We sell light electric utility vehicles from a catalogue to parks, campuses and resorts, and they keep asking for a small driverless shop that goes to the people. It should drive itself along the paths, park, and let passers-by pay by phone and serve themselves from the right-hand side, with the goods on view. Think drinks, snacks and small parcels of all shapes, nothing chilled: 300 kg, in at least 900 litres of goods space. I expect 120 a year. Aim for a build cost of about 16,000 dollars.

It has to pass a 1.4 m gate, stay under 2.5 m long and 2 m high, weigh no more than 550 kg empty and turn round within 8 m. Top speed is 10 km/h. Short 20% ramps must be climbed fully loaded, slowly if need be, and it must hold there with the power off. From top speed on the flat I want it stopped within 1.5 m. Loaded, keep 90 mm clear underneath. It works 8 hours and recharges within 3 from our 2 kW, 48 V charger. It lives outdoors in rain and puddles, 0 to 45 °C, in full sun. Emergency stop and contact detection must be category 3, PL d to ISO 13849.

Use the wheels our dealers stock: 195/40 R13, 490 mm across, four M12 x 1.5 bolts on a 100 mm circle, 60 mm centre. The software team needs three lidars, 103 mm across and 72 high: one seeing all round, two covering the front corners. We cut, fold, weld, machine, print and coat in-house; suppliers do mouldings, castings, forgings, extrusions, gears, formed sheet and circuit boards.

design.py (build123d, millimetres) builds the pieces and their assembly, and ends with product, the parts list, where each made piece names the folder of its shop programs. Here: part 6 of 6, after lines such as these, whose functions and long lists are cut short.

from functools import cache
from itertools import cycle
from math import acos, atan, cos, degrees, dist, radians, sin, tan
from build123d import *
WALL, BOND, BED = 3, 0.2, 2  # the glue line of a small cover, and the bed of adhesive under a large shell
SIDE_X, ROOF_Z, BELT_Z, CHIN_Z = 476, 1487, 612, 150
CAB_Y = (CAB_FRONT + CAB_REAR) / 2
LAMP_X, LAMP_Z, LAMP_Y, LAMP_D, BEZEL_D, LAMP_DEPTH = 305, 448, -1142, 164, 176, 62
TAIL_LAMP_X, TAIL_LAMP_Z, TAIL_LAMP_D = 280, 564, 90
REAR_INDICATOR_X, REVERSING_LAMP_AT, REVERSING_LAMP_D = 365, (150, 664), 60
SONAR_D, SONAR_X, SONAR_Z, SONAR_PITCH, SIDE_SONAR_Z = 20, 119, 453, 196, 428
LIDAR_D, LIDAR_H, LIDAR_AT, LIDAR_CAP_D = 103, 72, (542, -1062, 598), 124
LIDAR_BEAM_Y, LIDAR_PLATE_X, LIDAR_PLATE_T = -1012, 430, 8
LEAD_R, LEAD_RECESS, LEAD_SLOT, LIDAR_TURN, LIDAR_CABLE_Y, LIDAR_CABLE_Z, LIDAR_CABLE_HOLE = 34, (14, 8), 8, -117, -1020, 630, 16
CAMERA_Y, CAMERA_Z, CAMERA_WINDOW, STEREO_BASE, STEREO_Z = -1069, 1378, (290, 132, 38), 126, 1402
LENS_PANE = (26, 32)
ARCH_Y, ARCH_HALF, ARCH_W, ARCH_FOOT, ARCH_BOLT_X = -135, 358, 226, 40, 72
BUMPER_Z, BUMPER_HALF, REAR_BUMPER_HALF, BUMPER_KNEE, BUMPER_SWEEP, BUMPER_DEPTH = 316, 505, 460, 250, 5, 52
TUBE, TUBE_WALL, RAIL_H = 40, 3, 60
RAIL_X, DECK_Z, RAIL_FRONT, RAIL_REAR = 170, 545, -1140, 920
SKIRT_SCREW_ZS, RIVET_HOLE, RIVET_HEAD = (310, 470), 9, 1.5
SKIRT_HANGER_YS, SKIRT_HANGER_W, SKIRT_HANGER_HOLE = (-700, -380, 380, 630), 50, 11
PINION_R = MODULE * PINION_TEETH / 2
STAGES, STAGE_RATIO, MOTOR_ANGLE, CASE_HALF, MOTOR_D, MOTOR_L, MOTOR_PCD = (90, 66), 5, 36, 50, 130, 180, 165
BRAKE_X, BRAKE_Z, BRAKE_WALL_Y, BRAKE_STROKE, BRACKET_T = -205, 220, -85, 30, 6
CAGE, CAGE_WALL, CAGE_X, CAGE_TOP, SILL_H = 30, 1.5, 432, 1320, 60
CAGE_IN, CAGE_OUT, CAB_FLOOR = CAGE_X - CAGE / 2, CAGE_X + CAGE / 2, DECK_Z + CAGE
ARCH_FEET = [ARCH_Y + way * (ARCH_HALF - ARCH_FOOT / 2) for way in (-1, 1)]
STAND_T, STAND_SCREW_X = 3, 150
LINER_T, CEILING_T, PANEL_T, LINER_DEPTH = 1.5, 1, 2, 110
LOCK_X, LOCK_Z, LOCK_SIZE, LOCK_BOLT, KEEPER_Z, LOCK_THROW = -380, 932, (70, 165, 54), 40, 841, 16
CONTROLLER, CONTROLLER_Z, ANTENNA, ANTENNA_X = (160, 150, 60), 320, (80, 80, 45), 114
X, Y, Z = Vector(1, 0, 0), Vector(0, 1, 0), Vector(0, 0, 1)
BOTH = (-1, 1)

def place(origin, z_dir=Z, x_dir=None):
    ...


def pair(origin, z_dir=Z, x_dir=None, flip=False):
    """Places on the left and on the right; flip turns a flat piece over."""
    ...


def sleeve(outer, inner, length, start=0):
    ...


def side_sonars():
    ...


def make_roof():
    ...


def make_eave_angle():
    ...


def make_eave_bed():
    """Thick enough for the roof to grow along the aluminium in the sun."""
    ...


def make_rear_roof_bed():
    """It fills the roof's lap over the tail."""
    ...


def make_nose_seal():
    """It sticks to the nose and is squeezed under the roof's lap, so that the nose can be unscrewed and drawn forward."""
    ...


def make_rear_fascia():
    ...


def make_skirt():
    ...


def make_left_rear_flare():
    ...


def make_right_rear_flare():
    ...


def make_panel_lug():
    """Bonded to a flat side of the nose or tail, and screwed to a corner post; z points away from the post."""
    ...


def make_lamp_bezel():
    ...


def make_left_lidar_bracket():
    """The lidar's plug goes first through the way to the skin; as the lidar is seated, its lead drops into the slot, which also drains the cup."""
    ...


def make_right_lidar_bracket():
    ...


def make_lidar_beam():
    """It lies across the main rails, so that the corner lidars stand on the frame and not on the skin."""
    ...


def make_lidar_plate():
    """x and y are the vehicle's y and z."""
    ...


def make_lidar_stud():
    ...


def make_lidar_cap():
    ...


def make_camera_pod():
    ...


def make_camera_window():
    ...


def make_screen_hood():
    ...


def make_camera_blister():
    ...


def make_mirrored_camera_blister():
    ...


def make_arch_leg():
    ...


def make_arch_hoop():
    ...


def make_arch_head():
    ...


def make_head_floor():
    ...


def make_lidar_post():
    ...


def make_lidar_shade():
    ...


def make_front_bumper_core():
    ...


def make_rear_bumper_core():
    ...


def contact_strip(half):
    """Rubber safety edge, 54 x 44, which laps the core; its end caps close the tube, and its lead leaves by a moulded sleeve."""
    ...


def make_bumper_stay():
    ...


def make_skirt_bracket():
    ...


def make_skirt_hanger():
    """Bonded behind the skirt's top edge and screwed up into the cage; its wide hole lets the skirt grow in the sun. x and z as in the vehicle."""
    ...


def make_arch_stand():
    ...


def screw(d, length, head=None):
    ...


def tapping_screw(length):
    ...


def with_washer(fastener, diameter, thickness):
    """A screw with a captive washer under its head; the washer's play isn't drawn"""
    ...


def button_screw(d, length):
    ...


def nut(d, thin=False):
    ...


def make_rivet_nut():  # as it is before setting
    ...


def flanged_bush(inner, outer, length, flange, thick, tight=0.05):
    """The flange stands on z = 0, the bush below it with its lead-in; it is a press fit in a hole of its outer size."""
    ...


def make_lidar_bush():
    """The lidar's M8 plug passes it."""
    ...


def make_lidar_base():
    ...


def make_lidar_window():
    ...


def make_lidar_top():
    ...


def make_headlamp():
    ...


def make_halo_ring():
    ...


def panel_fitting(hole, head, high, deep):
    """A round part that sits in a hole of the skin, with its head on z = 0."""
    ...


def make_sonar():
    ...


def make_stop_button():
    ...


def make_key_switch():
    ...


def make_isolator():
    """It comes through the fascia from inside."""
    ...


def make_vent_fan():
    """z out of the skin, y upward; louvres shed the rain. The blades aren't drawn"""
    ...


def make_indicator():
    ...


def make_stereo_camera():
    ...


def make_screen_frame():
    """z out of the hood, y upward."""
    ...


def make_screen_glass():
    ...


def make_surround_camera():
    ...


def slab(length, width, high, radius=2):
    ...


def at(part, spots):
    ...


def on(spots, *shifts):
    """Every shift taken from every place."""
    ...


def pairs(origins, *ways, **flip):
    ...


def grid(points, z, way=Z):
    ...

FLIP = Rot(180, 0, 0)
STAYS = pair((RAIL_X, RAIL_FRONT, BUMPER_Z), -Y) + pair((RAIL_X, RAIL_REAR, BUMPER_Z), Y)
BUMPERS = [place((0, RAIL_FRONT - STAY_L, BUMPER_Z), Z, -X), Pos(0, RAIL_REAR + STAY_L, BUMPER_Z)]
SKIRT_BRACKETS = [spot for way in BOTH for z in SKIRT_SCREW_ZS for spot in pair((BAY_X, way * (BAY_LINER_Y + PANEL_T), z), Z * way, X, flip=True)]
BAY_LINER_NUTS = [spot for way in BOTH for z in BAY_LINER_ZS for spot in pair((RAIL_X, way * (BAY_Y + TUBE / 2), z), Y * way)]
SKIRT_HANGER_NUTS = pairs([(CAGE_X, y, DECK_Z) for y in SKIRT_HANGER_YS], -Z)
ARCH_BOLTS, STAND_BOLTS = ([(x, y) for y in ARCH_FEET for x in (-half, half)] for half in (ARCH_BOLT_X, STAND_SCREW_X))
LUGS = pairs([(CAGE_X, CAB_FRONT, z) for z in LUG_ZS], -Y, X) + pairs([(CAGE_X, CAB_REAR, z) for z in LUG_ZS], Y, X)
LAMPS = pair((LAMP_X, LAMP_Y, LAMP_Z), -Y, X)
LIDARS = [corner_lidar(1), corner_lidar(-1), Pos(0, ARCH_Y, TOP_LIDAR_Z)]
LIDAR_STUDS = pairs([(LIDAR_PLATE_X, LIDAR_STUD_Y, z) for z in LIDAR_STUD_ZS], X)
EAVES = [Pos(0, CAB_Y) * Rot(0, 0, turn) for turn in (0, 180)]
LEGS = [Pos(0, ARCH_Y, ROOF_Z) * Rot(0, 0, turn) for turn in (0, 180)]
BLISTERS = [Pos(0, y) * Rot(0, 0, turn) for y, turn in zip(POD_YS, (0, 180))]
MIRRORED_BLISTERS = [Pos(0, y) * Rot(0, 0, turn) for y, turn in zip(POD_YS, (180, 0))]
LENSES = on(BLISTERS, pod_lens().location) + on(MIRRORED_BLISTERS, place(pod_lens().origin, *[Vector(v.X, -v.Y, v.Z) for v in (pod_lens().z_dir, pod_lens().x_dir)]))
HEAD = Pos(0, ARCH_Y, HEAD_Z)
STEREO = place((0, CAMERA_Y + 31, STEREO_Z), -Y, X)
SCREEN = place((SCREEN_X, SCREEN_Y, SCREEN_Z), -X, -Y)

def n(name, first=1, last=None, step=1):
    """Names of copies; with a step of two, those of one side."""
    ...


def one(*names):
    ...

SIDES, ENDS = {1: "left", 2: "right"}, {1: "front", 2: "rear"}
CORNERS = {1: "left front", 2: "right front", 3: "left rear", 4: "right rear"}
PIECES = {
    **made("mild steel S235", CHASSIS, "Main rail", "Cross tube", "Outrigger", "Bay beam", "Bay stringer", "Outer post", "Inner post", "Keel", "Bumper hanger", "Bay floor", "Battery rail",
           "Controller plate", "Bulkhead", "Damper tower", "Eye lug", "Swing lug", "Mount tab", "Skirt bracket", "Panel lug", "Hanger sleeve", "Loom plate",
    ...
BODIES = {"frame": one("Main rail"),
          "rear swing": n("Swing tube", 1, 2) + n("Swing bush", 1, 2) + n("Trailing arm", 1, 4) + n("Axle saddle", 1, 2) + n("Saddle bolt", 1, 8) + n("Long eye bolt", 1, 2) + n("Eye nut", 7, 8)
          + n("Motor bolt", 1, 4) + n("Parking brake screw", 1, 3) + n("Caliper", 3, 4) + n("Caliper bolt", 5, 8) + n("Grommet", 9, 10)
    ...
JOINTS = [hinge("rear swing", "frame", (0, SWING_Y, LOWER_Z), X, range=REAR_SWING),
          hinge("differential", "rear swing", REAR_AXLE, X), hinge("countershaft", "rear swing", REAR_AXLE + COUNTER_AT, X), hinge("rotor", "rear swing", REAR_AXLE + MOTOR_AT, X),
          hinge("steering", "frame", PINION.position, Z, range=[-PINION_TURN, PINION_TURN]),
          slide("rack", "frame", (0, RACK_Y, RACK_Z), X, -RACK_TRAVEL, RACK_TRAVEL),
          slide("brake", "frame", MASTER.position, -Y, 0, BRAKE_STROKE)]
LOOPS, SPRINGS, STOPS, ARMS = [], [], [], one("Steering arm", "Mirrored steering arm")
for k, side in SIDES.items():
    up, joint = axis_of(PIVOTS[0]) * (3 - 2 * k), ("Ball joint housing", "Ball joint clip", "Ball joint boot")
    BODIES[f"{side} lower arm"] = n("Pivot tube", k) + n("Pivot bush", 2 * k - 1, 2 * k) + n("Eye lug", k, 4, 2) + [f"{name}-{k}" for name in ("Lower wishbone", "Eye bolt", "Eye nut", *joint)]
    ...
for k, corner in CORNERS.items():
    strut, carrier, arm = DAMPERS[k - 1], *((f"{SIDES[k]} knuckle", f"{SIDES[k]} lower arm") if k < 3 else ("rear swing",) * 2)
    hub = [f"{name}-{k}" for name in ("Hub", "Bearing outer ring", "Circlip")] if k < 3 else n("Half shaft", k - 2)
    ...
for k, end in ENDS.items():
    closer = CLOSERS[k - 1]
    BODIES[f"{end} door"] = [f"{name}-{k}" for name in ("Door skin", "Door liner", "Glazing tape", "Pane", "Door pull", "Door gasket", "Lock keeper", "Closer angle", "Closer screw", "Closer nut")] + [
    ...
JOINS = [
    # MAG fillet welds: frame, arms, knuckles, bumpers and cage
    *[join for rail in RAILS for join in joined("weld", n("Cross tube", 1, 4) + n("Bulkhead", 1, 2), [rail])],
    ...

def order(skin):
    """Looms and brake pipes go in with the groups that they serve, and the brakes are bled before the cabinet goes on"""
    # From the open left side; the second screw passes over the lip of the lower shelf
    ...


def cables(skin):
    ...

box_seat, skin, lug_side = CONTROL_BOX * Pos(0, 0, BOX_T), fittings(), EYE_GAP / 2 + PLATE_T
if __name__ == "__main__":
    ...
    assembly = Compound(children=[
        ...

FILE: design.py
        *at(make_vent_fan(), skin["fan"]),  # Vent fan
        make_rear_fascia(),  # Rear fascia-1
        make_left_rear_flare(),  # Left rear flare-1
        make_right_rear_flare(),  # Right rear flare-1
        *at(make_panel_lug(), LUGS),  # Panel lug
        *at(screw(6, 10), on(LUGS, FLIP * Pos(0, 0, CAGE_WALL))),  # Lug screw
        *at(make_lamp_bezel(), LAMPS),  # Lamp bezel
        *at(make_headlamp(), LAMPS),  # Headlamp
        *at(make_halo_ring(), LAMPS),  # Halo ring
        *at(screw(5, 12), on(LAMPS, *grid([(0, -50), (0, 50)], -LAMP_DEPTH - WALL, -Z))),  # Lamp screw
        *at(make_indicator(), skin["indicator"] + skin["rear indicator"]),  # Indicator
        *at(panel_fitting(SONAR_D, REVERSING_LAMP_D, 12, 20), skin["reversing lamp"]),  # Reversing lamp
        *at(panel_fitting(SONAR_D, TAIL_LAMP_D, 14, 20), skin["tail lamp"]),  # Tail lamp
        *at(make_sonar(), skin["front sonar"] + skin["rear sonar"] + pairs(side_sonars(), X)),  # Sonar
        *at(make_stop_button(), skin["stop"]),  # Stop button
        *at(make_key_switch(), skin["key"]),  # Key switch
        *at(panel_fitting(24, 44, 12, 40), skin["socket"]),  # Charging socket
        *at(sleeve(29, 22, 6, -WALL - 6.1), skin["stop"] + skin["key"]),  # Switch nut
        *at(make_isolator(), skin["isolator"]),  # Isolator
        *at(sleeve(32, 24, 6, -WALL - 6.1), skin["socket"] + on(skin["isolator"], Pos(0, 0, WALL + 6.2))),  # Socket nut
        *at(panel_fitting(SONAR_D, 28, 8, 26), skin["rear camera"]),  # Rear camera
        make_left_lidar_bracket(),  # Left lidar bracket-1
        make_right_lidar_bracket(),  # Right lidar bracket-1
        place((LIDAR_PLATE_T - LIDAR_PLATE_X, LIDAR_BEAM_Y, DECK_Z + TUBE / 2), X, Y) * make_lidar_beam(),  # Lidar beam-1
        *at(make_lidar_plate(), [place((side * (LIDAR_PLATE_X - LIDAR_PLATE_T / 2), 0, 0), X, Y) for side in (1, -1)]),  # Lidar plate
        *at(make_lidar_stud(), LIDAR_STUDS),  # Lidar stud
        *at(screw(8, 20), on(LIDAR_STUDS, FLIP * Pos(0, 0, LIDAR_PLATE_T))),  # Stud screw
        *at(make_lidar_bush(), skin["lidar cable"]),  # Lidar bush
        *at(make_lidar_base(), LIDARS),  # Lidar base
        *at(make_lidar_window(), LIDARS),  # Lidar window
        *at(make_lidar_top(), LIDARS),  # Lidar top
        *at(screw(6, 16), on(LIDARS[:2], FLIP * Pos(0, 0, 8))),  # Lidar screw
        *at(sleeve(18, 6.4, 1.6, -8), LIDARS[:2]),  # Lidar washer
        *at(make_lidar_cap(), on(LIDARS[:2], Pos(0, 0, LIDAR_H))),  # Lidar cap
        LIDARS[2] * Pos(0, 0, LIDAR_H) * make_lidar_shade(),  # Lidar shade-1
        make_camera_pod(),  # Camera pod-1
        STEREO * make_stereo_camera(),  # Stereo camera-1
        *at(tapping_screw(13), on([STEREO], *grid([(-102, 6), (102, 6)], 0, -Z))),  # Camera screw
        place((0, CAMERA_Y + WALL / 2, CAMERA_Z), -Y, X) * make_camera_window(),  # Camera window-1
        *at(slab(*[size - 0.4 for size in LENS_PANE], WALL, 5), [place((way * STEREO_BASE / 2, CAMERA_Y + WALL, STEREO_Z), -Y, X) for way in BOTH]),  # Lens pane
        # roof
        make_roof(),  # Roof-1
        *at(make_eave_angle(), EAVES),  # Eave angle
        *at(make_eave_bed(), EAVES),  # Eave bed
        make_nose_seal(),  # Nose seal-1
        make_rear_roof_bed(),  # Rear roof bed-1
        *at(make_arch_stand(), [Pos(0, y) for y in ARCH_FEET]),  # Arch stand
        *at(screw(6, 10), grid(STAND_BOLTS, CAGE_TOP - CAGE_WALL, -Z)),  # Stand screw
        *at(make_arch_leg(), LEGS),  # Arch leg
        Pos(0, ARCH_Y) * make_arch_hoop(),  # Arch hoop-1
        *at(flanged_bush(16, 20, WALL + 2 * STAND_T + 1.5, 24, 1.5), [place((0, ARCH_FEET[0], ROOF_Z - WALL - STAND_T), -Z), *pair((LIDAR_PLATE_X - LIDAR_PLATE_T, LIDAR_BEAM_Y + 2, LIDAR_CABLE_Z), -X)]),  # Cable bush
        *at(screw(6, 16), grid(ARCH_BOLTS, ROOF_Z - WALL - STAND_T, -Z)),  # Arch screw
        HEAD * make_arch_head(),  # Arch head-1
        HEAD * Pos(0, 0, PANEL_T / 2) * make_head_floor(),  # Head floor-1
        HEAD * Pos(0, 0, PANEL_T) * make_lidar_post(),  # Lidar post-1
        HEAD * FLIP * Pos(0, 0, STAND_T) * screw(6, 140),  # Post screw-1
        HEAD * Pos(ANTENNA_X, 0, PANEL_T) * slab(*ANTENNA, 8),  # Antenna-1
        make_screen_hood(),  # Screen hood-1
        SCREEN * make_screen_frame(),  # Screen frame-1
        SCREEN * make_screen_glass(),  # Screen glass-1
        *at(make_camera_blister(), BLISTERS),  # Camera blister
        *at(make_mirrored_camera_blister(), MIRRORED_BLISTERS),  # Mirrored camera blister
        *at(make_surround_camera(), LENSES),  # Surround camera
        # skirts and bumpers
        *at(make_skirt(), [Rot(0, 0, turn) for turn in (0, 180)]),  # Skirt
        *at(make_skirt_bracket(), SKIRT_BRACKETS),  # Skirt bracket
        *at(make_rivet_nut(), on(SKIRT_BRACKETS, place((0, -PANEL_T - RIVET_HEAD, 0), Y)) + skin["hatch screw"] + BAY_LINER_NUTS + SKIRT_HANGER_NUTS),  # Rivet nut
        *at(screw(6, 20), on(SKIRT_BRACKETS, place((0, PANEL_T, 0), Y))),  # Skirt screw
        *at(make_skirt_hanger(), pairs([(0, y, 0) for y in SKIRT_HANGER_YS], Z, X)),  # Skirt hanger
        *at(with_washer(button_screw(6, 20), 18, 1.6), on(SKIRT_HANGER_NUTS, Pos(0, 0, RIVET_HEAD + PANEL_T + 1.6))),  # Hanger screw
        *at(make_bumper_stay(), STAYS),  # Bumper stay
        *at(nut(12), on(STAYS, FLIP * Pos(0, 0, TUBE))),  # Stay nut
        BUMPERS[0] * make_front_bumper_core(),  # Front bumper core-1
        BUMPERS[1] * make_rear_bumper_core(),  # Rear bumper core-1
        BUMPERS[0] * contact_strip(BUMPER_HALF),  # Front contact strip-1
        BUMPERS[1] * contact_strip(REAR_BUMPER_HALF),  # Rear contact strip-1
    ])
    product = {
        "name": "Autonomous vending vehicle", "yearly": 120, "pieces": PIECES, "bodies": BODIES, "joins": JOINS, "joints": JOINTS, "loops": LOOPS, "springs": SPRINGS, "stops": STOPS,
        "bends": [[f"{soft}-{k}", f"{hard}-{k}"] for soft, hard in (("Ball joint boot", "Ball joint stud"), ("Bump stop", "Damper body")) for k in CORNERS]
        + [[f"Bellows-{k}", hard] for k in SIDES for hard in (f"Axial joint-{k}", "Rack-1")],
        # Each rubber bellows is clipped to the housing and to its tie rod; it stretches and folds between them, and is drawn at rest
        "slings": [[f"Bellows-{k}", "frame", f"{side} tie rod"] for k, side in SIDES.items()],
        "couples": [{"follows": "rack", "drive": "steering", "ratio": radians(PINION_R), "between": one("Rack", "Pinion")},
                    *[{"follows": f"{side} rear wheel", "drive": "differential", "ratio": 1, "between": n("Half shaft", k) + one("Differential"), "unit": True} for k, side in SIDES.items()],
                    {"follows": "countershaft", "drive": "differential", "ratio": -STAGE_RATIO, "between": one("Countershaft", "Differential"), "unit": True},
                    {"follows": "rotor", "drive": "countershaft", "ratio": -STAGE_RATIO, "between": one("Input shaft", "Countershaft"), "unit": True}],
        "drives": [{"joint": "differential", "by": one("Motor stator", "Motor rotor"), "rated": 250, "peak": 700, "speed": 650, "brake": True},
                   {"joint": "steering", "by": one("Steering servo", "Steering servo shaft"), "rated": 40, "peak": 80, "speed": 180},
                   {"joint": "brake", "by": one("Brake actuator", "Brake actuator rod"), "rated": 1000, "peak": 2000, "speed": 150},
                   *[{"joint": f"{end} lock", "by": n("Lock case", k) + n("Lock bolt", k), "rated": 60, "peak": 100, "speed": 24} for k, end in ENDS.items()]],
        "rolls": {"along": [0, -1, 0], "wheels": [[f"{corner} wheel", f"Tyre-{k}"] for k, corner in CORNERS.items()], "driven_by": "left rear wheel"},
        "tools": [{"on": "Cabinet floor-1", "at": [0, CAB_Y, CAB_FLOOR + LINER_T], "payload_kg": 300}],
        "carries": [{"on": n("Shelf", 1, 4), "newtons": 2950}],
        "cables": cables(skin),
        "order": order(skin),
        "show": [{"move": {"differential": 240}, "seconds": 1.5}, {"move": {"steering": 170}, "seconds": 0.8}, {"move": {"steering": -170}, "seconds": 1}, {"move": {"steering": 0, "brake": BRAKE_STROKE}, "seconds": 0.6},
                 {"light": True, "seconds": 0.3}, {"move": {"front lock": LOCK_THROW, "rear lock": LOCK_THROW}, "seconds": 0.7}, {"move": {"front door": 90, "rear door": 90}, "seconds": 1.2},
                 {"move": {"front door": 0, "rear door": 0}, "seconds": 1}, {"move": {"front lock": 0, "rear lock": 0, "brake": 0}, "seconds": 0.7}],
        "spec": {"size": [2275, None, 1820], "grams": 490000, "volts": 48, "watts": 3000, "run_hours": 8, "mates": [["Hub-1", "PCD 100"]]},
    }
